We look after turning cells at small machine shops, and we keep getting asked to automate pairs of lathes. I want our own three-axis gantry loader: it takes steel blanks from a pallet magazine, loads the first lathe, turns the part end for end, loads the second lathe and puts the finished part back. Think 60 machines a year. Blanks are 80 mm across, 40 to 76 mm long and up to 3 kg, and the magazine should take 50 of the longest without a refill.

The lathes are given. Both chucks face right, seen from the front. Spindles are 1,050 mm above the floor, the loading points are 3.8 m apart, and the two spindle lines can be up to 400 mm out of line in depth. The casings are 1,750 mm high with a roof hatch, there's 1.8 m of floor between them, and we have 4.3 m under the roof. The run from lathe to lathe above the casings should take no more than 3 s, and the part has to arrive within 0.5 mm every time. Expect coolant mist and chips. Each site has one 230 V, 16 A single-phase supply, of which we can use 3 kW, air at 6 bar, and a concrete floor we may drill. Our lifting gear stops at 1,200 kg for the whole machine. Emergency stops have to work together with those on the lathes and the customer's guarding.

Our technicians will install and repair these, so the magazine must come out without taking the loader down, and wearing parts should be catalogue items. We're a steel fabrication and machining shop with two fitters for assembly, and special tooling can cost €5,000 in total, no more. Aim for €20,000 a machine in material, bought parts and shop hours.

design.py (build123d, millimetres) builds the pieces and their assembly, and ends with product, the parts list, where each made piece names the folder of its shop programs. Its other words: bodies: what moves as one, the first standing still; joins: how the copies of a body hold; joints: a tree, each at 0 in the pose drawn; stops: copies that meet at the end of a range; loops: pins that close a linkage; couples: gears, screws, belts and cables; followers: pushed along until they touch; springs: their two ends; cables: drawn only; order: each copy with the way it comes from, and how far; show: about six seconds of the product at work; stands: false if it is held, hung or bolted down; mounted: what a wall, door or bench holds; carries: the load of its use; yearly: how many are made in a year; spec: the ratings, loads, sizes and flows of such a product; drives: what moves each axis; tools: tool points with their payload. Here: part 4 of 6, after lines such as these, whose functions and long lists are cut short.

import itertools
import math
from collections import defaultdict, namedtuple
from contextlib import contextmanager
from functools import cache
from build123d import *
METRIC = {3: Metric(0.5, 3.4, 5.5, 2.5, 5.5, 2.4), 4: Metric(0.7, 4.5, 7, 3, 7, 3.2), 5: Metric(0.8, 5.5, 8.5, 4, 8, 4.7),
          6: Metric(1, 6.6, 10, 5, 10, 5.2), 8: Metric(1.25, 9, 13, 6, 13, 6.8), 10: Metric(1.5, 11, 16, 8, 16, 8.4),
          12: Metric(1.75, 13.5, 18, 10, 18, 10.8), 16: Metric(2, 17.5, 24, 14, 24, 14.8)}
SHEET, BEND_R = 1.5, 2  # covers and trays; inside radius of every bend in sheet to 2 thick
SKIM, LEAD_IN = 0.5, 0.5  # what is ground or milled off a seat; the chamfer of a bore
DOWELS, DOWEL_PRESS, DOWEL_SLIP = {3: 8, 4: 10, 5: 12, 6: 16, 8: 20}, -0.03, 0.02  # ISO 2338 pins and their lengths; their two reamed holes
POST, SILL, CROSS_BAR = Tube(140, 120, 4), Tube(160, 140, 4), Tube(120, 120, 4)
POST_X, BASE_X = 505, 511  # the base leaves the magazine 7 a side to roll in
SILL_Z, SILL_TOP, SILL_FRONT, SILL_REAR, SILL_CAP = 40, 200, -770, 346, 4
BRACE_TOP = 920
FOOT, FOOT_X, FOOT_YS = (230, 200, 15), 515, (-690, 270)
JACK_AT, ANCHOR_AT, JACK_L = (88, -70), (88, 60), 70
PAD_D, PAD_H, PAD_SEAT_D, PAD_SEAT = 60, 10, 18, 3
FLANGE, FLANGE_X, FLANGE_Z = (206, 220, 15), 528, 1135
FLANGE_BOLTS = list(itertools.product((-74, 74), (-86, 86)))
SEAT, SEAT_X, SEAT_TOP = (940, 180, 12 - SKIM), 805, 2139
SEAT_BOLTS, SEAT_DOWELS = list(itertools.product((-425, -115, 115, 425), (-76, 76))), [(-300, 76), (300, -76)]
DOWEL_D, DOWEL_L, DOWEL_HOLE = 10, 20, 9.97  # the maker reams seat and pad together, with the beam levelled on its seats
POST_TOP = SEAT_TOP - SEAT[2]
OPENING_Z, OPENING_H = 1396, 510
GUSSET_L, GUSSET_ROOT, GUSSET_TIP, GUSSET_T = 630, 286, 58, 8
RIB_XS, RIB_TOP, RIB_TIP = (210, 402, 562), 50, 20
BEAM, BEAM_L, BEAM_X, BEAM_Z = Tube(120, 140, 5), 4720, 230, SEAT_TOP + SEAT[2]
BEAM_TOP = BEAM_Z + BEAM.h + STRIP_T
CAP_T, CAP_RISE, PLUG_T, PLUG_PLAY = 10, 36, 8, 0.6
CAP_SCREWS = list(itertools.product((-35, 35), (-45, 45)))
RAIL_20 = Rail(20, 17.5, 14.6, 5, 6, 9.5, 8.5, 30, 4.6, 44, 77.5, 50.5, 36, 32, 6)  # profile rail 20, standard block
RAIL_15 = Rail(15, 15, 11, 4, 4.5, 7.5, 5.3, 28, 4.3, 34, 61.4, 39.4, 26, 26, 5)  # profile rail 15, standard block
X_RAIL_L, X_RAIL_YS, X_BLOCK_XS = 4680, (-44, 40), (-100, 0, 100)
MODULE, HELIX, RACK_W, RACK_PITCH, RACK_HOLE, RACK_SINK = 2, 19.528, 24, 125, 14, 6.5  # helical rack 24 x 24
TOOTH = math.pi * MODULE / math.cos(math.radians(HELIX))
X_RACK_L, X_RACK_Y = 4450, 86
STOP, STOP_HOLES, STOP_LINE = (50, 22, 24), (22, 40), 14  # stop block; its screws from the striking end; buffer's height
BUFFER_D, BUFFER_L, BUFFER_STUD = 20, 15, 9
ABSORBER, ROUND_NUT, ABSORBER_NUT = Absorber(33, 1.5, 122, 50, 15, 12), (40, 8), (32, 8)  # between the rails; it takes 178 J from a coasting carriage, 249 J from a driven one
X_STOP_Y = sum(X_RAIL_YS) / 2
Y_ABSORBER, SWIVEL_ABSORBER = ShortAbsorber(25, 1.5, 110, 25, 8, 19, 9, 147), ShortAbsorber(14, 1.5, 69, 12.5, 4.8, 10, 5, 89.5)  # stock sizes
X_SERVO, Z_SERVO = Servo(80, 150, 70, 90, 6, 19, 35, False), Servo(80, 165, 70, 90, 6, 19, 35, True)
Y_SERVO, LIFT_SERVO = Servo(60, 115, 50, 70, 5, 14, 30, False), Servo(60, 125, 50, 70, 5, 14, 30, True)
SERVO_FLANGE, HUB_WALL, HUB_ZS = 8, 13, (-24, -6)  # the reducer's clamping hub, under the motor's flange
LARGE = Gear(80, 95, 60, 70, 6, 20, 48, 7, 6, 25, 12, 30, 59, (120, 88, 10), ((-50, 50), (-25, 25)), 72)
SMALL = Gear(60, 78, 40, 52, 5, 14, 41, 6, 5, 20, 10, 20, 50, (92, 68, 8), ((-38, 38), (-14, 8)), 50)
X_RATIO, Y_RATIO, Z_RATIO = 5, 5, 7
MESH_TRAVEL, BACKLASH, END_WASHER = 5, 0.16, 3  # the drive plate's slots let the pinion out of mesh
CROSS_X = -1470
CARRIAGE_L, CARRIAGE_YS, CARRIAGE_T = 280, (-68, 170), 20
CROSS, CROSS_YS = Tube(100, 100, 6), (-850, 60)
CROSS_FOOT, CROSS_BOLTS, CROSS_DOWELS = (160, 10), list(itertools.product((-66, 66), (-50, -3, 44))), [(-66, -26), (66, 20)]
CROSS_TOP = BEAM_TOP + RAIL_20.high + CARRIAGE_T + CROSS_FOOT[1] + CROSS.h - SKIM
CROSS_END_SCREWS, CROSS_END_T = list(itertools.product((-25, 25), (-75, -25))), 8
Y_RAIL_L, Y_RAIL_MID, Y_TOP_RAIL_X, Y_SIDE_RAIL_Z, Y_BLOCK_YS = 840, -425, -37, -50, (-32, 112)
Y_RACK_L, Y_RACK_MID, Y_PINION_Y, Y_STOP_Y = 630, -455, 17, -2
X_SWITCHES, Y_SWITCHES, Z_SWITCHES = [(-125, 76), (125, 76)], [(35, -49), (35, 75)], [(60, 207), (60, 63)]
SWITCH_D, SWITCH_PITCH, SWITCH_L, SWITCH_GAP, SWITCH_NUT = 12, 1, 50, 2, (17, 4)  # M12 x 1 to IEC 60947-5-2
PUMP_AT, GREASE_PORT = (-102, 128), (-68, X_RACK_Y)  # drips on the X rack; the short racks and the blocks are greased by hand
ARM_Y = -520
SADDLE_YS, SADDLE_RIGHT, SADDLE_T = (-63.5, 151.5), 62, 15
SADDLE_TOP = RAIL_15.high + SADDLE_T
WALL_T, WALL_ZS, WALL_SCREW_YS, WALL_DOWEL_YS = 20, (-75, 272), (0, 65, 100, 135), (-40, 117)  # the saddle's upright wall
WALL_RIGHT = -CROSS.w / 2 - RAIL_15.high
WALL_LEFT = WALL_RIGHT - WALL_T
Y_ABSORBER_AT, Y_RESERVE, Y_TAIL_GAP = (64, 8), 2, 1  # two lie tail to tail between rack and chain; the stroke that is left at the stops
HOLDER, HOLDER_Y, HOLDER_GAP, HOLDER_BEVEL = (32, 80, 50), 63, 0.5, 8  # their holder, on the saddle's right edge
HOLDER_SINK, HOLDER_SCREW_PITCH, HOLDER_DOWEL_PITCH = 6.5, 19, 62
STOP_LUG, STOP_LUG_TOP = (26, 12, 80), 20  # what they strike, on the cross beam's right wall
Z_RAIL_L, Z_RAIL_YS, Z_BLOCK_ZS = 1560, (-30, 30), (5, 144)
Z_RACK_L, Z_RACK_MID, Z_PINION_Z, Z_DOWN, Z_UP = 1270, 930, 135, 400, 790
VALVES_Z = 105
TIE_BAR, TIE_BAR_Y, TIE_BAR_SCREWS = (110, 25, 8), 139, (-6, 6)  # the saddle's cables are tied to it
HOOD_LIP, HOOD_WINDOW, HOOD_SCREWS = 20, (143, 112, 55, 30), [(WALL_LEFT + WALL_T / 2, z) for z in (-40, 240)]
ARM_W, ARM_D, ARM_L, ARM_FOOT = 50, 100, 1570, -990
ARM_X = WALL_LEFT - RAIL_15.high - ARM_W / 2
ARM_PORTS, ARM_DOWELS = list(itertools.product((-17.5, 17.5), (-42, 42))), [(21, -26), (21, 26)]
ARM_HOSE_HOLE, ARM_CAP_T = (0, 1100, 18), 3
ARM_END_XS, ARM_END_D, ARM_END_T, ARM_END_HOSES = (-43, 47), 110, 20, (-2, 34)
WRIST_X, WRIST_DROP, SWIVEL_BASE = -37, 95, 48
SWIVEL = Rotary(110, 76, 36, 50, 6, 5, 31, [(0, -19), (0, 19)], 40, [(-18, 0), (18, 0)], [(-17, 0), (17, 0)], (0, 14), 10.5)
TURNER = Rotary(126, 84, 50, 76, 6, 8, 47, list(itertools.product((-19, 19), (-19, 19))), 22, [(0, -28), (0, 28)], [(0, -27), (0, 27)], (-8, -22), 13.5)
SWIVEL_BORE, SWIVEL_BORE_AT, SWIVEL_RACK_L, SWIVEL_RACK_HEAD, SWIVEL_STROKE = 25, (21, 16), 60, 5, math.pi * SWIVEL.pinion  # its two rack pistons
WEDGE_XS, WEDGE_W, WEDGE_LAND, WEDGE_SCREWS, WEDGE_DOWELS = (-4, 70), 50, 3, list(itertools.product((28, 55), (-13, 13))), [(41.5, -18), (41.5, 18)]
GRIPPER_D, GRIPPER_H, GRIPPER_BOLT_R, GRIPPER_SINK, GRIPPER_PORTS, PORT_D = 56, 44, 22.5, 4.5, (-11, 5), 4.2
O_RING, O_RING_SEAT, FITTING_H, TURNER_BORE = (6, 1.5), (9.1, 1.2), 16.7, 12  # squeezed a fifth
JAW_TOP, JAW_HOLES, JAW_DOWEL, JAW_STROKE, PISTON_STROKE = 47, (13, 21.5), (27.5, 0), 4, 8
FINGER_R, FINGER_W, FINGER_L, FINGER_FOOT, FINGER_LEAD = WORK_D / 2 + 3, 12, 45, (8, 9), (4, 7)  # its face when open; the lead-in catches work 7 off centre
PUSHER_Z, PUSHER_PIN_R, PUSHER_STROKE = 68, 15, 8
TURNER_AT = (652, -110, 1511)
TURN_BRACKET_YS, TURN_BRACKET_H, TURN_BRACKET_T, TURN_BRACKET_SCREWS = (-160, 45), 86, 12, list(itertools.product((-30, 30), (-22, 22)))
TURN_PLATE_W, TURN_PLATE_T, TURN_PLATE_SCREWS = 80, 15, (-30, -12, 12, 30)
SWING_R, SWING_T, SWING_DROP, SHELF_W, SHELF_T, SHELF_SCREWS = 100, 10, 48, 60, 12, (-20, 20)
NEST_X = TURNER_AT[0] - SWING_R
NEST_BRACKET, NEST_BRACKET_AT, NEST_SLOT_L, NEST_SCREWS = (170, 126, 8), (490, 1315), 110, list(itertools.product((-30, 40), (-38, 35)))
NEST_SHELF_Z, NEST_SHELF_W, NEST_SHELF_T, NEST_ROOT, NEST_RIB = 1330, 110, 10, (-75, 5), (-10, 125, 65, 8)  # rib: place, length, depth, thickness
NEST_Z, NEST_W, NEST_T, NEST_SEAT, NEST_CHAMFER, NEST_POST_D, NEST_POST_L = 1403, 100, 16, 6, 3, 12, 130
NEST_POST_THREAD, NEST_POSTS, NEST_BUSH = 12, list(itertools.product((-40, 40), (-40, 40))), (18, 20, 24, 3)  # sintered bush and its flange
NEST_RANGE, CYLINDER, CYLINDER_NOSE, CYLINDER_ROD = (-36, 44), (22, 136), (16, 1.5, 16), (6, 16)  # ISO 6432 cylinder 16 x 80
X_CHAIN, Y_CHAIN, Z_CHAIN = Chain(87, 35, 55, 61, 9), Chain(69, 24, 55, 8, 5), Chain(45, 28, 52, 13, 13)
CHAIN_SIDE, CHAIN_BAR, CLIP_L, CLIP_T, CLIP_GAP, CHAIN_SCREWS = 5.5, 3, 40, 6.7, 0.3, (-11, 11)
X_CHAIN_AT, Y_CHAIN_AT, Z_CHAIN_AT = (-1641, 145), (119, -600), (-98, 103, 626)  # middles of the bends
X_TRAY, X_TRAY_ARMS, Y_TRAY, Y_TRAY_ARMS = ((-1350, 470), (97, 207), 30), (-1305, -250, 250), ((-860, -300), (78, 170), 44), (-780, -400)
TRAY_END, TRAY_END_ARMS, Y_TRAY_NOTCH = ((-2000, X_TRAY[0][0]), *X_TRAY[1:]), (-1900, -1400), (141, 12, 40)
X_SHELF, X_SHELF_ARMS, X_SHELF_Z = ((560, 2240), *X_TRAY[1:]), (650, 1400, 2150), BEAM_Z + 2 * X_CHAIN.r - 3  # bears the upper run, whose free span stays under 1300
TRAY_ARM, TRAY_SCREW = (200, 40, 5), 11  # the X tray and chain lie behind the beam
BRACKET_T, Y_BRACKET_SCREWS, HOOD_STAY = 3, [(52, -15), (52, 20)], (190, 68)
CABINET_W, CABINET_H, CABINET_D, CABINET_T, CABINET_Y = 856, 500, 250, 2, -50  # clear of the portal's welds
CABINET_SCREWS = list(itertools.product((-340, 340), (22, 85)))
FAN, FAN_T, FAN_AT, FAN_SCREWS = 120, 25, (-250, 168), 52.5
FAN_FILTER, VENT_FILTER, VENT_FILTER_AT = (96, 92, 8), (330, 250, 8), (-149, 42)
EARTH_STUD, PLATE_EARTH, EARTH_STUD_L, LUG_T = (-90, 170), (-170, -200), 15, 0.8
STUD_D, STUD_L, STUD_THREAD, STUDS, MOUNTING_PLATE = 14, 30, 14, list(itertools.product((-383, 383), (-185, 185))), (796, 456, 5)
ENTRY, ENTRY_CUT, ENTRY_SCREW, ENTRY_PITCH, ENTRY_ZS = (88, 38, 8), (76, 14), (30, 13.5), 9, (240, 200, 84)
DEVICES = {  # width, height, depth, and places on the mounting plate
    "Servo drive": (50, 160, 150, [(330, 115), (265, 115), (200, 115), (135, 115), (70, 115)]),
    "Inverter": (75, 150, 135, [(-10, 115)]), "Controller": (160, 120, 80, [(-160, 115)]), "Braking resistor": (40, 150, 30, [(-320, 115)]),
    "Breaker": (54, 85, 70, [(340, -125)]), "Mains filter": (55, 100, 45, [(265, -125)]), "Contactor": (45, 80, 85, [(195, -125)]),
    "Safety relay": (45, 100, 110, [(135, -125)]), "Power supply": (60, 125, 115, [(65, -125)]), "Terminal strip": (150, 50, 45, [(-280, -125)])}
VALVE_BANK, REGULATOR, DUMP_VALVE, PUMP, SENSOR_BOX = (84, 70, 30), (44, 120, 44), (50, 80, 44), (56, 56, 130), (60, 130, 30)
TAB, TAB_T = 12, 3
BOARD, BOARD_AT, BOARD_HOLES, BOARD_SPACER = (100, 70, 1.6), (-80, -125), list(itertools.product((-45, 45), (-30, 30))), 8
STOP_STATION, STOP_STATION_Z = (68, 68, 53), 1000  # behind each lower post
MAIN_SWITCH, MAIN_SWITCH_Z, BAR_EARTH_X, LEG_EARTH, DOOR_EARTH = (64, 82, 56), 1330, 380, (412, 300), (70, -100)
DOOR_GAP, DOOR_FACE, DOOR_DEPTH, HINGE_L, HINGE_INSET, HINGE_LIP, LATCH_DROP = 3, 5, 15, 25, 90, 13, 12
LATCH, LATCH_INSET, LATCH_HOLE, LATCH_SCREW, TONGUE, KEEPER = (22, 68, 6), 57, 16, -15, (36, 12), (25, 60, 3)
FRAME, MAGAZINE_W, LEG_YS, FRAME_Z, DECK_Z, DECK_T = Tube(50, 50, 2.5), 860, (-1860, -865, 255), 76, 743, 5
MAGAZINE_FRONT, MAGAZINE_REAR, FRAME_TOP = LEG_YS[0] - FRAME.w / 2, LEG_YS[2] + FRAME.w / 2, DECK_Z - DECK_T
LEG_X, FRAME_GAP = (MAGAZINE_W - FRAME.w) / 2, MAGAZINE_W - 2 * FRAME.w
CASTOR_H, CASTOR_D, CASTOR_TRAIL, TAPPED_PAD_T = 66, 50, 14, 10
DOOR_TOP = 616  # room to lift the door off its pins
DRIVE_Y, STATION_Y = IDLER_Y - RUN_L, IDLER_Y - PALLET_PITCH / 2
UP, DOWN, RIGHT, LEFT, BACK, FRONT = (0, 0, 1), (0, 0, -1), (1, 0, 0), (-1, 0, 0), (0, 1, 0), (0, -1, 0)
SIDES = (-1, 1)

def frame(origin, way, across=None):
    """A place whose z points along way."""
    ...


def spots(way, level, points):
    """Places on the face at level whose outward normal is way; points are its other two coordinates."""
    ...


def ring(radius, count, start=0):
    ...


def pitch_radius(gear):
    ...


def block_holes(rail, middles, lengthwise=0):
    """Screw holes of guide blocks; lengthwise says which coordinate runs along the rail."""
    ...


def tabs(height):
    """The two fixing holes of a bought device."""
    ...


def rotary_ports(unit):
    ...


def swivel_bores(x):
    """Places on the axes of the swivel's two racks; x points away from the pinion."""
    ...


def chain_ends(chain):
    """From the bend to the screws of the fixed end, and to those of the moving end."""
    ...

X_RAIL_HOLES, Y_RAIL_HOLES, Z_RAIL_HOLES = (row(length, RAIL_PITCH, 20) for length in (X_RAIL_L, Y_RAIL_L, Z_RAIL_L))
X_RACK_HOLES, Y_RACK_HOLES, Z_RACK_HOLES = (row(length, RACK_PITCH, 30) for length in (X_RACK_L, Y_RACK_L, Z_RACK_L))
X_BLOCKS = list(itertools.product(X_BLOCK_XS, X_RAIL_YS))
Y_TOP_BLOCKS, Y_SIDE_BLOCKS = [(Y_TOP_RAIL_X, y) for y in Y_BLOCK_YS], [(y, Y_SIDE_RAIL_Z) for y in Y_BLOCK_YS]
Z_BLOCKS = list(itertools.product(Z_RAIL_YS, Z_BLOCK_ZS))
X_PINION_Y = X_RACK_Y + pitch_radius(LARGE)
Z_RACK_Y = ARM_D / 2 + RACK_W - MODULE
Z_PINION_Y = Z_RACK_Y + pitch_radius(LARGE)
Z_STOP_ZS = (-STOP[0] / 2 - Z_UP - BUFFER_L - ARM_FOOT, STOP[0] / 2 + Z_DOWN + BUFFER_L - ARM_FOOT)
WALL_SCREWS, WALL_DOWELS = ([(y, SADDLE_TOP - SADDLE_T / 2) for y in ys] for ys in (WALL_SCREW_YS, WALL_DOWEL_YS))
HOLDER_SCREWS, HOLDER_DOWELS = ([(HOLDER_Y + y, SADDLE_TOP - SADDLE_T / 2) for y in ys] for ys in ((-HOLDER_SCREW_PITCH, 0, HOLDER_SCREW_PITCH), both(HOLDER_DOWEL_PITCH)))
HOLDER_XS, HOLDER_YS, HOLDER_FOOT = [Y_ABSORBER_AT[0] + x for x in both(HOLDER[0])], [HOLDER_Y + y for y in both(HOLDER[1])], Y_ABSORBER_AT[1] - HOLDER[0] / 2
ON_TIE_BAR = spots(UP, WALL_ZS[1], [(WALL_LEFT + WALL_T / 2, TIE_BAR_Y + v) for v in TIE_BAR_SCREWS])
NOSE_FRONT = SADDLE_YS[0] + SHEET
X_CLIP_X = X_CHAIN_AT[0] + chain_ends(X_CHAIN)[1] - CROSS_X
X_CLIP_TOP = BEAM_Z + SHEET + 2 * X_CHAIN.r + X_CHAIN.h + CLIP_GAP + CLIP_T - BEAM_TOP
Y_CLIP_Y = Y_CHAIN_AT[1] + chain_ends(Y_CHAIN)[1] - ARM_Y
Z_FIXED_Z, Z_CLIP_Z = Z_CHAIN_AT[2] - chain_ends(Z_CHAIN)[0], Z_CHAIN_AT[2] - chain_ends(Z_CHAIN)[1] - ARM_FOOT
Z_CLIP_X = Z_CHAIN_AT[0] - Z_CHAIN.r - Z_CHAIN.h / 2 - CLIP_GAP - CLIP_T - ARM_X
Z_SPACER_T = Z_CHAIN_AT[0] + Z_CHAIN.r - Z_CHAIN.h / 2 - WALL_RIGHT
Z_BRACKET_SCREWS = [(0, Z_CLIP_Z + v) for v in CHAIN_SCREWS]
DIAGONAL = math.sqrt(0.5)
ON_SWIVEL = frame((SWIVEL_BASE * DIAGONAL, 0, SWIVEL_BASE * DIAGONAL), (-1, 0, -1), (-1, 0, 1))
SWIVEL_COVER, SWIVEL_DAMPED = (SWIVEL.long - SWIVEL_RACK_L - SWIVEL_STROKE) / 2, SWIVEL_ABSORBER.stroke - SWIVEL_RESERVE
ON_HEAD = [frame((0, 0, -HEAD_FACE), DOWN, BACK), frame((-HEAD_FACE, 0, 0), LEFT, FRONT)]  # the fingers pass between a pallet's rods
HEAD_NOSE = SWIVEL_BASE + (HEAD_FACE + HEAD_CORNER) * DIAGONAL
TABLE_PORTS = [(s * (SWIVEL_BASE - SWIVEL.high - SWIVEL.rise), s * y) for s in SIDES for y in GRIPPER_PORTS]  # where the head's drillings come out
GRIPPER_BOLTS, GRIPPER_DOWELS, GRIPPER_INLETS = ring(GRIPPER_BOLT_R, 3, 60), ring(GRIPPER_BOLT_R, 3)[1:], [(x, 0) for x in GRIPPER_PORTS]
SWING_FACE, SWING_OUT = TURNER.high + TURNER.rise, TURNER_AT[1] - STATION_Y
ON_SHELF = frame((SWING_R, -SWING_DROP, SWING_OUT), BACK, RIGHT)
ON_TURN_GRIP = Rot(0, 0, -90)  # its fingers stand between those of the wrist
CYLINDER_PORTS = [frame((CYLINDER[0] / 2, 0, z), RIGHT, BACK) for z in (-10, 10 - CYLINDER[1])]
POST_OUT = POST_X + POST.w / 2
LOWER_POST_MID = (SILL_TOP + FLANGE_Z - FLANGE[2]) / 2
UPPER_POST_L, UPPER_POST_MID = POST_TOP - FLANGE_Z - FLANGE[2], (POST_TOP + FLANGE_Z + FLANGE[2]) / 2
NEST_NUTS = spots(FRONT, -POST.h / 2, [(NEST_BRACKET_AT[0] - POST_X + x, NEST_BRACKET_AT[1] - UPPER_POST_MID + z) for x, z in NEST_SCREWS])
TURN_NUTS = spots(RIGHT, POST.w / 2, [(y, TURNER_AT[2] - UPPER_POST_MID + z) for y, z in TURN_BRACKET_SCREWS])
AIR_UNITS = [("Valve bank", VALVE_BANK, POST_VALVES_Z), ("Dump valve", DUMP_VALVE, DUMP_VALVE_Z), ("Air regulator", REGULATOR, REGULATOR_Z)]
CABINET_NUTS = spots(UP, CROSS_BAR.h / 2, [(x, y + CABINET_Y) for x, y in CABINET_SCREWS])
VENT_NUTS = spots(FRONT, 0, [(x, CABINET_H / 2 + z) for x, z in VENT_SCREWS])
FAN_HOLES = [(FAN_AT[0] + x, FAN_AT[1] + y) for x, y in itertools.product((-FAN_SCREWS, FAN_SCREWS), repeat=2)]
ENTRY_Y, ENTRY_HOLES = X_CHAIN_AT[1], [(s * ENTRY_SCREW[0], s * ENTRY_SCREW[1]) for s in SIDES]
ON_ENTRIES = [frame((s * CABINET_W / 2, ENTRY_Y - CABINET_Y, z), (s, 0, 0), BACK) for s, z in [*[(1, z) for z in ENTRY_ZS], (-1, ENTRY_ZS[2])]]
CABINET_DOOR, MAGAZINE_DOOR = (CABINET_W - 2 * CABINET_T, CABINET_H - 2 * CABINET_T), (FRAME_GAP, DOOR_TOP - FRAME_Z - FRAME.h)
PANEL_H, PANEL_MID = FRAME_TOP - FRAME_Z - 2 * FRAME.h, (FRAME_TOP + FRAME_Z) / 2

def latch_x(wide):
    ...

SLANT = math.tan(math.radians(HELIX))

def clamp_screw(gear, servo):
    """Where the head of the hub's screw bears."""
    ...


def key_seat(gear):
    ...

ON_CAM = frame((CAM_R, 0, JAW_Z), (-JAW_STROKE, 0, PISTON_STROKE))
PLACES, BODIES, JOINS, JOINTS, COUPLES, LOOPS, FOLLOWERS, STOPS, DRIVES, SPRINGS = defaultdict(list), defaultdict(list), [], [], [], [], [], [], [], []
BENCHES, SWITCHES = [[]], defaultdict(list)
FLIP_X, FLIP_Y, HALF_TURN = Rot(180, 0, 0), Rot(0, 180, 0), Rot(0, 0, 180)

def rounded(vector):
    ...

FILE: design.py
class Site:
    """A frame of reference, and the body that carries what is put there."""

    def __init__(self, place, body):
        self.place, self.body = place, body

    def on(self, place=Pos(), body=None):
        return Site(self.place * place, body or self.body)

    def point(self, *xyz):
        return rounded((self.place * Pos(*xyz or (0, 0, 0))).position)

    def at(self, x, y, z, radius=None):
        """A corner on a cable's way."""
        return self.body, Vector(self.point(x, y, z)), radius

    def way(self, direction):
        return rounded((self.place * Pos(*direction)).position - self.place.position)

    def add(self, piece, place=Pos()):
        PLACES[piece].append(self.place * place)
        name = f"{piece}-{len(PLACES[piece])}"
        BODIES[self.body].append(name)
        return name

    def fit(self, names, way, travel):
        BENCHES[-1].append({"put": list(names), "from": self.way(way), "travel": travel} if BENCHES[-1] else {"put": list(names)})

    def steer(self, names, *moves):
        BENCHES[-1].append({"put": list(names), "path": [self.way(move) for move in moves]})

    def put(self, piece, place=Pos(), way=UP, travel=50, weld=()):
        name = self.add(piece, place)
        self.fit([name], way, travel)
        join(name, weld, "weld")
        return name

    def put_all(self, piece, places, way=UP, travel=50, weld=()):
        names = [self.add(piece, place) for place in places]
        self.fit(names, way, travel)
        for name in names:
            join(name, weld, "weld")
        return names

    def screws(self, size, places, kind="Screw", travel=None):
        """Each place is on the face that the head bears on; all point one way. Screws and nuts go on with medium thread locker."""
        places = list(places)
        names = [self.add(f"{kind} {size}", place) for place in places]
        self.on(places[0]).fit(names, UP, travel or int((size + "x10").split("x")[1]) + 5)
        return names

    def nuts(self, size, places):
        return self.screws(size, places, "Nut")

    def rivet_nuts(self, m, places, host):
        for name in self.screws(f"M{m}", places, "Rivet nut", 20):
            join(name, [host], "crimp")

    def dowels(self, d, places, host, kind="Dowel pin"):
        """Pressed into host, to stand half out of its face."""
        for name in self.screws(f"{d}x{DOWELS[d]}", [place * Pos(0, 0, -DOWELS[d] / 2) for place in places], kind):
            join(name, [host], "press")

    def pin_pair(self, d, places, host):
        """A dowel that locates, and a diamond pin that clocks: it is pressed in with its lands across the line between the two."""
        first, second = places
        self.dowels(d, [first], host)
        clocked = frame(second.position, second.z_axis.direction, second.position - first.position)
        self.dowels(d, [clocked], host, "Diamond pin")

    def joint(self, name, kind, axis=UP, **more):
        """A new body that moves on this one."""
        JOINTS.append({"name": name, "type": kind, "on": self.body, "moves": name, "at": self.point(), "axis": self.way(axis), **more})
        return Site(self.place, name)


def join(name, others, how):
    JOINS.extend([name, other, how] for other in others)


@contextmanager
def aside(group):
    """What is put inside is built on the bench first."""
    BENCHES.append([])
    yield ["@" + group]
    steps = BENCHES.pop()
    BENCHES[-1].append({"group": group, "steps": steps})


def copies(shape, piece):
    return [place * shape for place in PLACES[piece]]


def site_of(piece, number=1):
    """The frame and the body of a copy that has been put."""
    return Site(PLACES[piece][number - 1], next(body for body, names in BODIES.items() if f"{piece}-{number}" in names))


def hand(side):
    """Right-hand pieces stand as drawn, left-hand ones are turned round."""
    return Pos() if side > 0 else HALF_TURN


def turned_over(side):
    return Pos() if side > 0 else FLIP_Y


FLOOR = Site(Pos(), "frame")


def fit_device(site, piece, high, screw):
    site.put(piece, travel=20)
    site.screws(screw, spots(UP, TAB_T, tabs(high)))


def fit_lug(site, stud=EARTH_STUD_L):
    """On the earth stud that stands at site."""
    site.put("Lock washer", Pos(0, 0, stud), travel=20)
    site.put("Earth lug", Pos(0, 0, stud + LUG_T), travel=20)
    site.screws("M6x12", spots(UP, stud + 2 * LUG_T, [(0, 0)]))


def fit_earth(site, host):
    site.put("Earth stud", weld=[host])
    fit_lug(site)


# ---- base and portal

def build_base():
    f, sills = FLOOR, []
    with aside("base") as base:
        tie = f.put("Base tie", Pos(0, MAGAZINE_REAR + TAPPED_PAD_T, FRAME_Z + FRAME.h / 2))
        for s in SIDES:
            x, out, mid = s * BASE_X, (s, 0, 0), (SILL_Z + SILL_TOP) / 2
            sill = f.put("Sill", Pos(x, (SILL_FRONT + POST.h + SILL_REAR) / 2, mid), out, weld=[tie])
            f.put("Sill cap", frame((x, SILL_REAR, mid), BACK, RIGHT), BACK, weld=[sill])
            post = f.put("Lower post", Pos(x, 0, LOWER_POST_MID), weld=[sill])
            front = f.put("Front post", Pos(x, SILL_FRONT + POST.h / 2, (SILL_Z + BRACE_TOP) / 2), FRONT, weld=[sill])
            f.put("Brace", Pos(x, (SILL_FRONT - POST.h / 2) / 2, BRACE_TOP - POST.h / 2), UP, 2 * POST.h, weld=[post, front])
            f.put("Lower flange", Pos(s * FLANGE_X, 0, FLANGE_Z - FLANGE[2]) * hand(s), weld=[post])
            for y, flip, seams in zip(FOOT_YS, (Pos(), FLIP_X), ([sill, front], [sill])):
                f.put("Foot plate", Pos(s * FOOT_X, y, SILL_Z - FOOT[2] / 2) * turned_over(s) * flip, DOWN, weld=seams)
            sills.append(sill)
        jacks, anchors = ([(s * (FOOT_X + u), y - e * v) for s in SIDES for e, y in zip(SIDES, FOOT_YS)] for u, v in (JACK_AT, ANCHOR_AT))
        f.nuts("M16", spots(UP, SILL_Z, jacks))
        bolts = f.screws(f"M16x{JACK_L}", spots(UP, PAD_H - PAD_SEAT + JACK_L, jacks), "Bolt")
    pads = f.put_all("Floor pad", spots(UP, 0, jacks))
    f.fit(base, UP, 50)
    for pad, bolt in zip(pads, bolts):
        join(bolt, [pad], "rests")
    for s in SIDES:
        fit_device(f.on(frame((s * BASE_X, POST.h / 2, STOP_STATION_Z), BACK, LEFT)), "Stop station", STOP_STATION[1], "M4x8")
    return pads + f.put_all("Floor anchor", spots(UP, SILL_Z, anchors))


def build_portal():
    f = FLOOR
    with aside("portal") as portal:
        lower = f.put("Lower bar", Pos(0, 0, OPENING_Z - CROSS_BAR.h / 2))
        posts = [f.put(name, Pos(s * POST_X, 0, UPPER_POST_MID), (s, 0, 0), weld=[lower]) for s, name in zip(SIDES, ("Left post", "Right post"))]
        f.put("Upper bar", Pos(0, 0, OPENING_Z + OPENING_H + CROSS_BAR.h / 2), FRONT, 2 * POST.h, weld=posts)
        for s, post in zip(SIDES, posts):
            side = f.on(hand(s))
            side.put("Upper flange", Pos(FLANGE_X, 0, FLANGE_Z), DOWN, weld=[post])
            seat_plate = side.put("Seat plate", Pos(SEAT_X, 0, POST_TOP), weld=[post])
            gusset = side.put("Gusset", frame((POST_OUT, 0, POST_TOP), FRONT, RIGHT), FRONT, SEAT[1], weld=[post, seat_plate])
            for (name, x), e in itertools.product(zip(("Long rib", "Middle rib", "Short rib"), RIB_XS), SIDES):
                side.put(name, frame((POST_OUT + x, e * GUSSET_T / 2, POST_TOP), (e, 0, 0), (0, e, 0)), (0, e, 0), SEAT[1], weld=[gusset, seat_plate])
        site_of("Lower bar").rivet_nuts(6, CABINET_NUTS, lower)
        for places in (NEST_NUTS, TURN_NUTS):
            site_of("Right post").rivet_nuts(6, places, posts[1])
        fit_earth(f.on(frame((BAR_EARTH_X, CROSS_BAR.w / 2, OPENING_Z - CROSS_BAR.h / 2), BACK, LEFT)), lower)
    f.fit(portal, UP, 50)
    fit_device(f.on(frame((-POST_X, POST.h / 2, MAIN_SWITCH_Z), BACK, LEFT)), "Main switch", MAIN_SWITCH[1], "M4x8")
    f.screws("M16x30", spots(UP, FLANGE_Z + FLANGE[2], [(s * FLANGE_X + x, y) for s in SIDES for x, y in FLANGE_BOLTS]))


# ---- guides and servo drives

def lay_rail(site, piece, rail, xs):
    site.put(piece)
    site.screws(f"M{rail.screw}x16", spots(UP, rail.h - rail.sink, [(x, 0) for x in xs]))


def lay_rack(site, piece, xs):
    name = site.put(piece)
    site.screws("M6x25", spots(UP, RACK_W - RACK_SINK, [(x, -RACK_HOLE) for x in xs]))
    return name


def fit_stop(site, buffered=False):
    """The striking end faces the site's +x; gives the copy that is struck."""
    name = site.put("Stop block", travel=30)
    site.screws("M6x25", spots(UP, STOP[2] - RACK_SINK, [(-x, 0) for x in STOP_HOLES]))
    return site.put("Buffer", frame((0, 0, STOP_LINE), RIGHT), RIGHT, 15) if buffered else name


def fit_absorber(site, piece, size, name, way, travel, pressed=0):
    """Its tail is at site, and its rod, which its own spring drives out, stands so far pressed in; gives the rod's joint and copy."""
    slide = site.joint(name, "slide", DOWN, range=[-pressed, size.stroke - pressed])
    parts = [site.add(piece), slide.add(piece + " rod", Pos(0, 0, -pressed))]
    site.fit(parts, way, travel)
    return name, parts[1]


def strike(absorber, striker):
    joint, rod = absorber
    FOLLOWERS.append({"joint": joint, "between": [rod, striker], "toward": -1})


def fit_switch(site, to_nut, axis, nut_way=UP):
    site.put("Proximity switch", travel=SWITCH_L)
    site.put("Switch nut", Pos(0, 0, to_nut), nut_way, SWITCH_L)
    SWITCHES[axis].append(site)


def fit_drive(site, axis, gear, servo, ratio, rack_name, facing, **rating):
    """z is the motor's axis, x the travel, and y points away from the rack."""
    size, name, r = "Large" if gear is LARGE else "Small", axis.lower(), pitch_radius(gear)
    piece, number = rack_name.split("-")
    offset = (site.place.inverse() * PLACES[piece][int(number) - 1]).position
    phase = math.degrees((offset.X - SLANT * (gear.reach + offset.Z)) % TOOTH / r)
    output, rotor = site.joint(name + " pinion", "hinge").on(Rot(0, 0, phase)), site.joint(name + " rotor", "hinge")
    circle, screw = ring(gear.circle / 2, 4, 45), f"M{gear.screw}x{2 * gear.plate[2]}"
    with aside(name + " drive") as drive:
        carrier, sun = output.add(axis + " carrier"), rotor.add(axis + " sun")
        site.fit([site.add(axis + " reducer"), carrier, sun], UP, 0)
        site.put(size + " drive plate", way=DOWN, travel=60)
        site.screws(screw, spots(DOWN, -gear.plate[2], circle))
        output.put(size + " spacer", Pos(0, 0, -gear.shoulder - gear.spacer), DOWN)
        output.put(size + " key", Pos(*key_seat(gear)), RIGHT, 10)
        wheel = output.put(size + " pinion", way=DOWN)
        seat = -gear.shaft_l - 0.5 - END_WASHER
        output.put(size + " end washer", Pos(0, 0, seat), DOWN, 20)
        output.screws(f"M{gear.screw}x16", spots(DOWN, seat, [(0, 0)]))
        top = Pos(0, 0, gear.long) * Rot(0, 0, facing)
        motor = [site.add(axis + " servo", top), rotor.add(axis + " rotor", top)]
        site.fit(motor, UP, 40)
        rotor.screws("M5x16", [clamp_screw(gear, servo)], travel=60)
        join(sun, [motor[1]], "clamp")
        site.screws(f"M{servo.screw}x20", spots(UP, gear.long + SERVO_FLANGE, ring(servo.circle / 2, 4, 45)))
    site.steer(drive, (0, MESH_TRAVEL, 0), (0, 0, gear.reach + 5))
    site.screws(screw, spots(UP, 0, itertools.product(*gear.slots)))
    COUPLES.append({"follows": output.body, "drive": name, "ratio": -math.degrees(1 / r), "between": [wheel, rack_name]})
    COUPLES.append({"follows": rotor.body, "drive": output.body, "ratio": ratio, "between": [sun, carrier], "unit": True})
    DRIVES.append({"joint": name, "by": motor, **rating})


def lay_tray(site, piece, size, arms, mirrored=1):
    """The site's x runs along the tray, whose underside is on z = 0."""
    site.put(piece, way=(0, mirrored, 0), travel=150)
    site.screws("M5x8", spots(UP, SHEET, [(x, mirrored * (size[1][1] - TRAY_SCREW)) for x in arms]), "Button screw")


def lay_chain(site, chain_name, chain, bend, mirrored=1):
    y = mirrored * bend[1]
    site.put(chain_name, Pos(bend[0], y, SHEET + chain.h / 2 + chain.r))
    ends = [(bend[0] + chain_ends(chain)[0], y + v) for v in CHAIN_SCREWS]
    site.screws("M5x12", spots(UP, SHEET + CHAIN_BAR, ends))
    site.nuts("M5", spots(DOWN, 0, ends))


def limit(joint, ends, strikers, buffers):
    """Past its switch a drive brakes with its peak force, Z downward with its rated force; the buffer takes what is left."""
    STOPS.extend({"joint": joint, "at": at, "between": [a, b]} for at, a, b in zip(ends, strikers, buffers))


X_RANGE = [BEAM_X - CROSS_X + s * (BEAM_L / 2 + CAP_T - ABSORBER.body - ABSORBER.stroke - ABSORBER.cap - STOP[0] / 2) for s in SIDES]
Y_RANGE = [CROSS_YS[0] + BUFFER_L - SADDLE_YS[0] - ARM_Y, Y_STOP_Y - BUFFER_L - SADDLE_YS[1] - ARM_Y]
Z_RANGE, Z_CLEAR = [-Z_DOWN, Z_UP], 600  # a long blank then hangs above the lathes' casings; X's creeping stroke into a chuck, lower down, is left off
CARRIAGE = FLOOR.on(Pos(CROSS_X, 0, BEAM_TOP)).joint("x", "slide", RIGHT, range=X_RANGE, after={"z": Z_CLEAR})
CROSS_BEAM = CARRIAGE.on(Pos(0, 0, CROSS_TOP - BEAM_TOP))
SADDLE = CROSS_BEAM.on(Pos(0, ARM_Y, 0)).joint("y", "slide", BACK, range=Y_RANGE)
ARM = SADDLE.on(Pos(ARM_X, 0, ARM_FOOT)).joint("z", "slide", UP, range=Z_RANGE)
WRIST = ARM.on(Pos(WRIST_X, 0, -WRIST_DROP))


def build_x_axis():
    f, c, top = FLOOR, CARRIAGE, FLOOR.on(Pos(BEAM_X, 0, BEAM_TOP))
    end = lambda s, out: frame((BEAM_X + s * (BEAM_L / 2 + out), 0, BEAM_Z + BEAM.h / 2), RIGHT, BACK)
    dowels = [(s * SEAT_X + x, y) for s in SIDES for x, y in SEAT_DOWELS]
    with aside("beam") as beam:
        tube_name = f.put("Beam", Pos(BEAM_X, 0, BEAM_Z + BEAM.h / 2))
        f.put_all("Beam pad", spots(UP, SEAT_TOP, [(s * SEAT_X, 0) for s in SIDES]), DOWN, weld=[tube_name])
        f.put_all("Tray arm", [frame((x, X_TRAY[1][1], BEAM_Z), UP, BACK) for x in TRAY_END_ARMS + X_TRAY_ARMS], DOWN, weld=[tube_name])
        f.put_all("Shelf arm", [frame((x, X_SHELF[1][1], X_SHELF_Z), UP, BACK) for x in X_SHELF_ARMS], BACK, weld=[tube_name])
        strips = [top.put(piece, weld=[tube_name]) for piece in ("Front strip", "Rear strip")]
        top.put("Datum strip", way=FRONT, weld=strips[:1])
        for s in SIDES:
            f.put("Beam plug", end(s, -PLUG_T / 2), (s, 0, 0), weld=[tube_name])
        for y in X_RAIL_YS:
            lay_rail(top.on(Pos(0, y)), "X rail", RAIL_20, X_RAIL_HOLES)
        rack_name = lay_rack(top.on(Pos(0, X_RACK_Y)), "X rack", X_RACK_HOLES)
    f.fit(beam, UP, 50)
    for k, dowel in enumerate(f.put_all("Dowel", spots(UP, SEAT_TOP - DOWEL_L / 2, dowels), DOWN)):
        join(dowel, [f"{piece}-{k // 2 + 1}" for piece in ("Seat plate", "Beam pad")], "press")
    f.screws("M12x25", spots(DOWN, POST_TOP, [(s * SEAT_X + x, y) for s in SIDES for x, y in SEAT_BOLTS]))
    under = f.on(Pos(0, 0, BEAM_Z))
    lay_tray(under, "Tray end", TRAY_END, TRAY_END_ARMS)
    lay_tray(f.on(Pos(0, 0, X_SHELF_Z)), "X shelf", X_SHELF, X_SHELF_ARMS)
    lay_tray(under, "X tray", X_TRAY, X_TRAY_ARMS)
    lay_chain(under, "X chain", X_CHAIN, X_CHAIN_AT)

    deck = RAIL_20.high + CARRIAGE_T
    c.put_all("X block", spots(UP, 0, X_BLOCKS), LEFT, 800)
    with aside("carriage") as carriage:
        c.dowels(8, spots(UP, deck, CROSS_DOWELS), c.put("Carriage plate"))
        striker = fit_stop(c.on(frame((STOP[0] / 2, X_STOP_Y, RAIL_20.high), DOWN, RIGHT)))
    c.fit(carriage, UP, 50)
    c.screws("M5x16", spots(UP, deck - 9.5, block_holes(RAIL_20, X_BLOCKS)))
    buffers = []
    for s in SIDES:
        with aside(f"end cap {s + 2}") as cap:
            f.put("End cap", end(s, CAP_T / 2))
            tail = top.on(frame((s * (BEAM_L / 2 + CAP_T), X_STOP_Y, ABSORBER.line), (-s, 0, 0), BACK))
            buffers.append(tail.put("Shock absorber", travel=15))
            tail.put("Round nut", Pos(0, 0, CAP_T), travel=200)
        f.fit(cap, (s, 0, 0), 200)
        f.screws("M6x20", spots((s, 0, 0), BEAM_X + s * (BEAM_L / 2 + CAP_T), [(y, BEAM_Z + BEAM.h / 2 + z) for y, z in CAP_SCREWS]))
    limit("x", X_RANGE, [striker] * 2, buffers)
    with aside("x chain bracket") as bracket:
        c.put("X chain bracket", Pos(X_CLIP_X, 0))
        c.put("X chain end", Pos(X_CLIP_X, X_CHAIN_AT[1], X_CLIP_TOP), DOWN)
        c.screws("M5x8", spots(UP, X_CLIP_TOP + BRACKET_T, [(X_CLIP_X + v, X_CHAIN_AT[1]) for v in CHAIN_SCREWS]))
    c.fit(bracket, RIGHT, 100)
    c.screws("M5x12", spots(BACK, CARRIAGE_YS[1] + BRACKET_T, [(X_CLIP_X + v, deck - CARRIAGE_T / 2) for v in CHAIN_SCREWS]))
    for x, y in X_SWITCHES:
        fit_switch(c.on(Pos(x, y, RACK_W + SWITCH_GAP)), deck - RACK_W - SWITCH_GAP, "x")
    fit_device(c.on(Pos(*PUMP_AT, deck)), "Grease pump", PUMP[1], "M4x12")
    c.put("Push in fitting", Pos(*GREASE_PORT, deck), travel=10)
    fit_drive(c.on(Pos(0, X_PINION_Y, deck + LARGE.plate[2])), "X", LARGE, X_SERVO, X_RATIO, rack_name, 270, rated=475, peak=1425, speed=2000)


def fit_y_absorbers(plate, lugs):
    """They stop a coasting saddle from full speed before it reaches a buffer."""
    SADDLE.pin_pair(6, spots(RIGHT, SADDLE_RIGHT, HOLDER_DOWELS), plate)
    with aside("y absorbers") as group:
        SADDLE.put("Absorber holder")
        for end, way, lug in zip(("front", "rear"), (FRONT, BACK), lugs):
            middle = SADDLE.on(frame((Y_ABSORBER_AT[0], HOLDER_Y, Y_ABSORBER_AT[1]), way, UP))
            strike(fit_absorber(middle.on(Pos(0, 0, Y_TAIL_GAP / 2)), "Y absorber", Y_ABSORBER, f"y {end} absorber", UP, HOLDER[1] / 2), lug)
            middle.put("Absorber nut", Pos(0, 0, HOLDER[1] / 2), travel=Y_ABSORBER.long)
    SADDLE.fit(group, RIGHT, 30)
    SADDLE.screws("M6x25", spots(RIGHT, HOLDER_XS[1] - HOLDER_SINK, HOLDER_SCREWS))


def build_y_axis():
    c, s_, bottom = CROSS_BEAM, SADDLE, SKIM - CROSS.h
    along = lambda x, y, z: frame((x, y, z), UP, BACK)
    reach = Y_TAIL_GAP / 2 + Y_ABSORBER.long - Y_ABSORBER.stroke + Y_RESERVE + STOP_LUG[1] / 2  # from the holder's middle to a lug's, at the end of travel
    with aside("cross beam") as cross:
        beam = c.put("Cross beam", Pos(0, sum(CROSS_YS) / 2))
        c.put("Cross foot", Pos(0, 0, bottom - CROSS_FOOT[1]), DOWN, weld=[beam])
        c.put("Cross plug", frame((-SKIM, CROSS_YS[0] + PLUG_T / 2, SKIM - CROSS.h / 2), FRONT, RIGHT), FRONT, weld=[beam])
        c.put_all("Tray arm", [Pos(Y_TRAY[1][1], y, bottom) for y in Y_TRAY_ARMS], DOWN, weld=[beam])
        lugs = c.put_all("Stop lug", [frame((CROSS.w / 2 - SKIM, ARM_Y + HOLDER_Y + y + e * reach, STOP_LUG_TOP), FRONT, RIGHT) for e, y in zip(SIDES, Y_RANGE)], RIGHT, weld=[beam])
        lay_rail(c.on(along(Y_TOP_RAIL_X, Y_RAIL_MID, 0)), "Y rail", RAIL_15, Y_RAIL_HOLES)
        lay_rail(c.on(frame((-CROSS.w / 2, Y_RAIL_MID, Y_SIDE_RAIL_Z), LEFT, BACK)), "Y rail", RAIL_15, Y_RAIL_HOLES)
        rack_name = lay_rack(c.on(along(pitch_radius(SMALL), Y_RACK_MID, 0)), "Y rack", Y_RACK_HOLES)
        rear = fit_stop(c.on(frame((0, Y_STOP_Y, 0), UP, FRONT)), buffered=True)
    c.fit(cross, UP, 50)
    c.screws("M8x25", spots(UP, bottom, CROSS_BOLTS))
    lay_tray(c.on(along(0, 0, bottom)), "Y tray", Y_TRAY, Y_TRAY_ARMS, mirrored=-1)
    lay_chain(c.on(along(0, 0, bottom)), "Y chain", Y_CHAIN, Y_CHAIN_AT[::-1], mirrored=-1)

    s_.put_all("Y block", [along(x, y, 0) for x, y in Y_TOP_BLOCKS] + [frame((-CROSS.w / 2, y, z), LEFT, BACK) for y, z in Y_SIDE_BLOCKS], FRONT, 500)
    with aside("saddle") as saddle:
        plate = s_.put("Saddle plate")
        s_.dowels(6, spots(LEFT, WALL_RIGHT, WALL_DOWELS), plate)
        strikers = [fit_stop(s_.on(frame((0, y, RAIL_15.high), DOWN, (0, e, 0)))) for e, y in zip(SIDES, SADDLE_YS)]
        fit_y_absorbers(plate, lugs)
    s_.fit(saddle, UP, 50)
    s_.screws("M4x12", spots(UP, SADDLE_TOP - 7.5, block_holes(RAIL_15, Y_TOP_BLOCKS)))
    with aside("cross end") as end:
        c.put("Cross end", frame((0, CROSS_YS[0], 0), FRONT, RIGHT))
        front = c.put("Buffer", frame((0, CROSS_YS[0], STOP_LINE), BACK), BACK, 15)
    c.fit(end, FRONT, 50)
    c.screws("M6x16", spots(FRONT, CROSS_YS[0] - CROSS_END_T, CROSS_END_SCREWS))
    limit("y", Y_RANGE, strikers, (front, rear))
    with aside("y chain bracket") as bracket:
        s_.rivet_nuts(4, spots(FRONT, NOSE_FRONT, [HOOD_STAY]), s_.put("Y chain bracket", Pos(0, 0, SADDLE_TOP)))
        s_.put("Y chain end", along(Y_CHAIN_AT[0], Y_CLIP_Y, SADDLE_TOP), DOWN)
        s_.screws("M5x8", spots(UP, SADDLE_TOP + BRACKET_T, [(Y_CHAIN_AT[0], Y_CLIP_Y + v) for v in CHAIN_SCREWS]))
    s_.fit(bracket, UP, 50)
    s_.screws("M5x12", spots(UP, SADDLE_TOP + BRACKET_T, Y_BRACKET_SCREWS))
    for x, y in Y_SWITCHES:
        fit_switch(s_.on(Pos(x, y, RACK_W + SWITCH_GAP)), SADDLE_TOP - RACK_W - SWITCH_GAP, "y")
    return rack_name

def build_z_axis(y_rack):
    s_, a, face = SADDLE, ARM, ARM_W / 2
    upright = lambda x, y, z: frame((x, y, z), RIGHT, DOWN)
    with aside("saddle wall") as wall:
        s_.put("Saddle wall")
        s_.put_all("Z block", [upright(ARM_X + face, y, z) for y, z in Z_BLOCKS], LEFT)
        s_.screws("M4x16", spots(RIGHT, WALL_RIGHT - 8.5, block_holes(RAIL_15, Z_BLOCKS)))
        striker = fit_stop(s_.on(frame((WALL_LEFT, 0, -STOP[0] / 2), LEFT, DOWN)))
        fit_device(s_.on(frame((WALL_RIGHT, 0, VALVES_Z), RIGHT, BACK)), "Valve bank", VALVE_BANK[1], "M4x12")
        for y, z in Z_SWITCHES:
            fit_switch(s_.on(upright(ARM_X + face + RACK_W + SWITCH_GAP, y, z)), WALL_T + RAIL_15.high - RACK_W - SWITCH_GAP, "z")
    s_.fit(wall, LEFT, 60)
    s_.screws("M4x16", spots(LEFT, WALL_LEFT + 8.5, block_holes(RAIL_15, Y_SIDE_BLOCKS)))
    s_.screws("M6x25", spots(LEFT, WALL_LEFT + 7, WALL_SCREWS))
    fit_drive(s_.on(frame((0, Y_PINION_Y, SADDLE_TOP + SMALL.plate[2]), UP, BACK)), "Y", SMALL, Y_SERVO, Y_RATIO, y_rack, 270, rated=284, peak=850, speed=1330)

    with aside("arm") as arm:
        a.dowels(4, spots(DOWN, 0, ARM_DOWELS), a.put("Arm"))
        for y in Z_RAIL_YS:
            lay_rail(a.on(upright(face, y, ARM_L / 2)), "Z rail", RAIL_15, Z_RAIL_HOLES)
        rack_name = lay_rack(a.on(upright(face, Z_RACK_Y, Z_RACK_MID)), "Z rack", Z_RACK_HOLES)
        upper = fit_stop(a.on(upright(face, 0, Z_STOP_ZS[1])), buffered=True)
        a.put("Arm cap", Pos(0, 0, ARM_L))
        a.screws("M6x16", spots(UP, ARM_L + ARM_CAP_T, ARM_PORTS))
        a.put("Z chain bracket", Pos(0, 0, Z_CLIP_Z), BACK)
        a.screws("M4x8", spots(BACK, ARM_D / 2 + BRACKET_T, Z_BRACKET_SCREWS))
        a.put("Z chain end", frame((Z_CLIP_X, Z_CHAIN_AT[1], Z_CLIP_Z), LEFT, DOWN), BACK, 60)
        a.screws("M5x8", spots(LEFT, Z_CLIP_X - BRACKET_T, [(Z_CHAIN_AT[1], Z_CLIP_Z + v) for v in CHAIN_SCREWS]))
    a.fit(arm, UP, WALL_ZS[1] - ARM_FOOT + 50)
    lower = fit_stop(a.on(frame((face, 0, Z_STOP_ZS[0]), RIGHT, UP)), buffered=True)
    limit("z", Z_RANGE, [striker] * 2, (upper, lower))
    fit_drive(s_.on(upright(WALL_RIGHT + LARGE.plate[2], Z_PINION_Y, Z_PINION_Z)), "Z", LARGE, Z_SERVO, Z_RATIO, rack_name, 0, rated=499, peak=1500, speed=1500, brake=True)
    s_.put("Z chain spacer", upright(WALL_RIGHT, Z_CHAIN_AT[1], Z_FIXED_Z), RIGHT)
    s_.put("Z chain", frame(Z_CHAIN_AT, LEFT, DOWN), UP, 450)
    s_.screws("M5x35", spots(RIGHT, WALL_RIGHT + Z_SPACER_T + CHAIN_BAR, [(Z_CHAIN_AT[1] + v, Z_FIXED_Z) for v in CHAIN_SCREWS]))
    s_.put("Tie bar", Pos(WALL_LEFT + WALL_T / 2, TIE_BAR_Y, WALL_ZS[1]), BACK)
    s_.screws("M5x16", [place * Pos(0, 0, TIE_BAR[2]) for place in ON_TIE_BAR])
    with aside("hood") as hood:
        s_.put("Hood nose", way=RIGHT, travel=170, weld=[s_.put("Hood")])
    s_.fit(hood, UP, 850)
    for e, y in zip(SIDES, SADDLE_YS):
        s_.screws("M5x10", spots((0, e, 0), y + e * SHEET, HOOD_SCREWS), "Button screw")
    s_.screws("M4x12", spots(FRONT, SADDLE_YS[0], [HOOD_STAY]), "Button screw")


# ---- wrist, grippers and turnover unit

def fit_gripper(site, name, host, switch_side=1):
    piston = site.joint(name, "slide", DOWN, range=[0, PISTON_STROKE])
    pusher = site.joint(name + " pusher", "slide", DOWN, range=[0, PUSHER_STROKE])
    jaws = [site.on(Rot(0, 0, 120 * k)).joint(f"{name} jaw {k + 1}", "slide", LEFT, range=[0, JAW_STROKE]) for k in range(3)]
    body, wedge, slides = site.add("Gripper"), piston.add("Gripper piston"), [jaw.add("Jaw") for jaw in jaws]
    unit = [body, wedge, pusher.add("Pusher"), site.add("Jaw switch", hand(switch_side)), *slides]
    for x, y in ring(PUSHER_PIN_R, 3, 60):
        unit.append(site.add("Pusher spring", Pos(x, y, GRIPPER_H)))
        SPRINGS.append({"copy": unit[-1], "from": [site.body, site.point(x, y, GRIPPER_H)], "to": [pusher.body, site.point(x, y, PUSHER_Z)]})
    site.pin_pair(4, spots(UP, 0, GRIPPER_DOWELS), host)
    site.put_all("O ring", spots(UP, O_RING_SEAT[1] / 2, GRIPPER_INLETS), travel=10)
    site.fit(unit, UP, 30)
    site.screws("M4x50", spots(UP, GRIPPER_H - GRIPPER_SINK, GRIPPER_BOLTS))
    for jaw, slide in zip(jaws, slides):
        jaw.dowels(3, spots(UP, JAW_TOP, [JAW_DOWEL]), slide)
        jaw.steer([jaw.add("Finger", Pos(0, 0, JAW_TOP))], (0, 0, 5), (3, 0, 0), (0, 0, 40))
        jaw.screws("M4x16", spots(UP, JAW_TOP + FINGER_FOOT[1], [(x, 0) for x in JAW_HOLES]))
        cam = jaw.on(ON_CAM)
        LOOPS.append({"between": [jaw.body, piston.body], "type": "slot", "at": cam.point(0, 0, 3), "axis": jaw.way(BACK), "along": cam.way(UP)})
    DRIVES.append({"joint": name, "by": [body, wedge], "rated": 480, "peak": 480, "speed": 200})
    return body


def damp_swivel(site, parts):
    case, table = parts
    with aside("damped swivel") as group:
        racks = []
        for s, end, bore in zip(SIDES, ("front", "rear"), swivel_bores(0)):
            slide = site.on(bore * Pos(0, 0, s * SWIVEL_STROKE / 2)).joint(f"swivel {end} rack", "slide", (0, 0, -s), range=[0, SWIVEL_STROKE])
            racks.append(slide.add("Swivel rack"))
            COUPLES.append({"follows": slide.body, "drive": "swivel", "ratio": math.radians(SWIVEL.pinion), "between": [racks[-1], table], "unit": True})
        site.fit(parts + racks, UP, 0)
        for end, port, rack_name, pressed, at in zip(("front", "rear"), swivel_bores(SWIVEL.long / 2), racks, (0, SWIVEL_DAMPED), (180, 0)):
            tail = site.on(port * Pos(0, 0, SWIVEL.absorber) * FLIP_X)
            strike(fit_absorber(tail, "Swivel absorber", SWIVEL_ABSORBER, f"swivel {end} absorber", DOWN, 50, pressed), rack_name)
            site.on(port).put("Sealing nut")
            STOPS.append({"joint": "swivel", "at": at, "between": [rack_name, case]})
    return group


def fit_table(site, piece, name, unit, screw, host, **rating):
    table = site.joint(name, "hinge", range=[0, 180])
    parts = [site.add(piece), table.add(piece + " table")]
    site.pin_pair(5, spots(UP, 0, unit.dowels), host)
    site.fit(damp_swivel(site, parts) if unit is SWIVEL else parts, UP, 30)
    site.screws(screw, spots(UP, unit.high - unit.screw - 5, [(s * unit.mounts, 0) for s in SIDES]))
    site.put_all("Throttle", rotary_ports(unit), BACK, 10)
    table.pin_pair(5, spots(UP, unit.high + unit.rise, unit.table_dowels), parts[1])
    DRIVES.append({"joint": name, "by": parts, **rating})
    return table


def build_wrist():
    with aside("arm end") as end:
        ARM.dowels(5, spots(DOWN, -ARM_END_T, [(WRIST_X + x, y) for x, y in WEDGE_DOWELS]), ARM.put("Arm end"))
        wedge = WRIST.put("Wrist wedge", way=DOWN)
        ARM.screws("M5x20", spots(UP, -9, [(WRIST_X + x, y) for x, y in WEDGE_SCREWS]))
    ARM.fit(end, DOWN, 50)
    ARM.screws("M6x25", spots(DOWN, 7 - ARM_END_T, ARM_PORTS))
    table = fit_table(WRIST.on(ON_SWIVEL), "Swivel", "swivel", SWIVEL, "M5x35", wedge, rated=6, peak=6, speed=360)
    head = WRIST.on(body=table.body)
    table.put_all("O ring", spots(UP, SWIVEL.high + SWIVEL.rise - O_RING_SEAT[1] / 2, TABLE_PORTS), travel=10)
    host = head.put("Gripper head", way=(-DIAGONAL, 0, -DIAGONAL))
    table.screws("M5x50", spots(UP, HEAD_NOSE - 6.5, SWIVEL.holes))
    return [(fit_gripper(head.on(face), name, host), head.on(face)) for face, name in zip(ON_HEAD, ("raw grip", "finished grip"))]


TURN = FLOOR.on(frame(TURNER_AT, FRONT, RIGHT))


def build_turnover():
    f, bracket = FLOOR, FLOOR.on(frame((POST_OUT, 0, TURNER_AT[2]), RIGHT, BACK))
    with aside("turnover bracket") as group:
        bracket.put("Turnover bracket")
        plate = TURN.put("Turnover plate", way=RIGHT)
        bracket.screws("M6x25", spots(DOWN, 0, [(TURNER_AT[1] + TURN_PLATE_T / 2, z) for z in TURN_PLATE_SCREWS]))
    f.fit(group, RIGHT, 50)
    bracket.screws("M6x25", spots(UP, TURN_BRACKET_T, TURN_BRACKET_SCREWS))
    table = fit_table(TURN, "Turner", "turnover", TURNER, "M8x50", plate, rated=10, peak=10, speed=180)
    with aside("swing arm") as group:
        table.put("Swing arm", Pos(0, 0, SWING_FACE))
        host = table.put("Swing shelf", ON_SHELF)
        table.screws("M5x16", spots(DOWN, SWING_FACE + 5.5, [(SWING_R + x, -SWING_DROP - SHELF_T / 2) for x in SHELF_SCREWS]))
    table.fit(group, UP, 50)
    table.screws("M5x12", spots(UP, SWING_FACE + SWING_T - 5.5, TURNER.holes))
    shelf = table.on(ON_SHELF * ON_TURN_GRIP)
    shelf.put_all("Push in fitting", spots(DOWN, -SHELF_T, GRIPPER_INLETS), DOWN, 10)
    for piece, size, z in AIR_UNITS:
        fit_device(f.on(frame((POST_X, POST.h / 2, z), BACK, LEFT)), piece, size[1], "M4x8")
    return fit_gripper(shelf, "turnover grip", host, switch_side=-1), shelf


def build_nest():
    bracket, shelf = FLOOR.on(frame((NEST_BRACKET_AT[0], -POST.h / 2, NEST_BRACKET_AT[1]), FRONT, RIGHT)), FLOOR.on(Pos(NEST_X, STATION_Y, NEST_SHELF_Z))
    nest = shelf.on(Pos(0, 0, NEST_Z - NEST_SHELF_Z)).joint("nest", "slide", range=list(NEST_RANGE))
    with aside("nest") as group:
        back = bracket.put("Nest bracket")
        plate = shelf.put("Nest shelf", way=FRONT, weld=[back])
        shelf.put("Nest rib", frame((NEST_RIB[0], -POST.h / 2 - NEST_BRACKET[2] - STATION_Y, 0), LEFT, FRONT), DOWN, 80, weld=[back, plate])
        for name in shelf.put_all("Nest bush", spots(UP, NEST_SHELF_T, NEST_POSTS), travel=20):
            join(name, [plate], "press")
        cylinder = [shelf.add("Nest cylinder"), shelf.on(body=nest.body).add("Nest piston")]
        shelf.fit(cylinder, DOWN, 100)
        shelf.put_all("Throttle", CYLINDER_PORTS, RIGHT, 10)
        nest.put("Nut M6", Pos(0, 0, -METRIC[6].nut), travel=20)
        nest.put("Nest", travel=20)
        nest.put_all("Nest post", spots(DOWN, 0, NEST_POSTS), DOWN, NEST_POST_L)
        nest.screws("M5x20", spots(UP, NEST_T - 6, NEST_POSTS))
    FLOOR.fit(group, FRONT, 50)
    bracket.screws("M6x20", spots(UP, NEST_BRACKET[2], NEST_SCREWS))
    DRIVES.append({"joint": "nest", "by": cylinder, "rated": 120, "peak": 120, "speed": 100})


# ---- doors and cabinet

def hinge_places(high):
    return [Pos(0, 0, s * (high / 2 - HINGE_INSET)) for s in SIDES]


def weld_hinge_pins(site, size, jamb):
    site.put_all("Hinge pin", hinge_places(size[1]), FRONT, weld=[jamb])


def hang_door(site, piece, size, keeper, swing, earthed=False):
    name = piece.lower()
    leaf = site.joint(name, "hinge", DOWN, range=[0, swing], after={name + " latch": 90}, lifts_off=True)
    with aside(name) as group:
        pan = leaf.put(piece)
        leaf.put_all("Hinge cap", hinge_places(size[1]), FRONT, weld=[pan])
        if earthed:
            fit_earth(leaf.on(frame((DOOR_EARTH[0], DOOR_FACE + SHEET, DOOR_EARTH[1]), BACK, UP)), pan)
    BENCHES[-1].append({"put": group, "turn": {"at": site.point(), "axis": site.way(DOWN), "angle": 95}, "from": [0, 0, 1], "travel": 20})
    latch = leaf.on(frame((latch_x(size[0]), DOOR_FACE, -LATCH_DROP), FRONT, RIGHT))
    parts = [latch.joint(name + " latch", "hinge", range=[0, 90]).add("Latch tongue"), latch.add("Latch")]
    JOINTS[-1]["holds_by"] = parts
    BENCHES[-1].append({"put": parts, "turn": {"at": latch.point(), "axis": latch.way(UP), "angle": 90}, "from": latch.way(UP), "travel": 30})
    latch.put("Latch screw", Pos(0, LATCH_SCREW, LATCH[2] - 3), travel=20)
    STOPS.append({"joint": name, "at": 0, "between": [pan, keeper]})


def fit_entry(site, wall, pieces=("Cable entry",)):
    site.rivet_nuts(4, spots(UP, 0, ENTRY_HOLES), wall)
    site.fit([site.add(piece) for piece in pieces], UP, 20)
    site.screws("M4x20", spots(UP, ENTRY[2], ENTRY_HOLES))


CABINET = FLOOR.on(Pos(0, CABINET_Y, OPENING_Z))
ON_PLATE = CABINET.on(frame((0, CABINET_T + STUD_L + MOUNTING_PLATE[2], CABINET_H / 2), FRONT, RIGHT))


def build_cabinet():
    c, mid = CABINET, CABINET_H / 2
    jamb = c.on(Pos(CABINET_DOOR[0] / 2 - DOOR_GAP / 2, CABINET_D + DOOR_FACE, mid) * HALF_TURN)
    with aside("cabinet") as cabinet:
        shell = c.put("Cabinet shell")
        floor = c.put("Cabinet floor", way=DOWN, weld=[shell])
        top = c.put("Cabinet top", Pos(0, 0, CABINET_H - CABINET_T), weld=[shell])
        c.put_all("Cabinet stud", spots(BACK, CABINET_T, [(x, mid + z) for x, z in STUDS]), BACK, CABINET_D, weld=[shell])
        c.put("Earth stud", Pos(*EARTH_STUD, CABINET_T), BACK, 120, weld=[floor])
        rebate = jamb.on(frame(((CABINET_DOOR[0] - DOOR_GAP) / 2, DOOR_FACE + DOOR_DEPTH, 0), FRONT, RIGHT))
        rim = rebate.put("Door frame", weld=[shell, floor, top])
        weld_hinge_pins(jamb, CABINET_DOOR, shell)
        gasket = rebate.put("Door gasket")
        join(gasket, [rim], "glue")
        c.rivet_nuts(4, VENT_NUTS, shell)
        c.rivet_nuts(4, spots(UP, CABINET_T, FAN_HOLES), floor)
    c.fit(cabinet, BACK, 200)
    c.screws("M6x16", spots(UP, CABINET_T, CABINET_SCREWS), travel=100)
    with aside("mounting plate") as plate:
        ON_PLATE.put("Mounting plate")
        for piece, (_, high, _, places) in DEVICES.items():
            for x, y in places:
                fit_device(ON_PLATE.on(Pos(x, y) * FLIP_Y), piece, high, "M4x8")
        board = ON_PLATE.on(Pos(*BOARD_AT) * FLIP_Y)
        board.put_all("Board spacer", spots(UP, 0, BOARD_HOLES))
        board.put("Interface board", Pos(0, 0, BOARD_SPACER))
        board.screws("M3x16", spots(UP, BOARD_SPACER + BOARD[2], BOARD_HOLES))
        fit_lug(ON_PLATE.on(Pos(*PLATE_EARTH) * FLIP_X), 0)
    c.fit(plate, BACK, CABINET_D)
    ON_PLATE.screws("M6x16", spots(DOWN, 0, STUDS))
    c.steer([c.add("Fan", Pos(*FAN_AT, CABINET_T))], (0, 0, 20), (0, 160, 0))
    c.screws("M4x35", spots(UP, CABINET_T + FAN_T, FAN_HOLES))
    fit_lug(c.on(Pos(*EARTH_STUD, CABINET_T)))
    join(c.put("Fan filter", Pos(*FAN_AT) * FLIP_X, DOWN, 20), [floor], "magnet")
    face = c.on(frame((0, 0, mid), FRONT, RIGHT))
    with aside("vent panel") as vent:
        sheet = face.put("Vent panel")
        join(face.put("Vent filter", Pos(*VENT_FILTER_AT) * FLIP_X, DOWN, 20), [sheet], "magnet")
    face.fit(vent, UP, 50)
    c.screws("M4x12", [place * Pos(0, 0, CABINET_T) for place in VENT_NUTS], "Button screw")
    for place in ON_ENTRIES:
        fit_entry(c.on(place), shell)
    hang_door(jamb, "Cabinet door", CABINET_DOOR, gasket, 202, earthed=True)


# ---- magazine

MAGAZINE_JAMB = FLOOR.on(Pos((DOOR_GAP - FRAME_GAP) / 2, MAGAZINE_FRONT - DOOR_FACE, DOOR_TOP - MAGAZINE_DOOR[1] / 2))
ON_PANEL = {(s, k): FLOOR.on(frame((s * MAGAZINE_W / 2, (LEG_YS[k] + LEG_YS[k + 1]) / 2, PANEL_MID), (s, 0, 0), (0, s, 0))) for s in SIDES for k in (0, 1)}
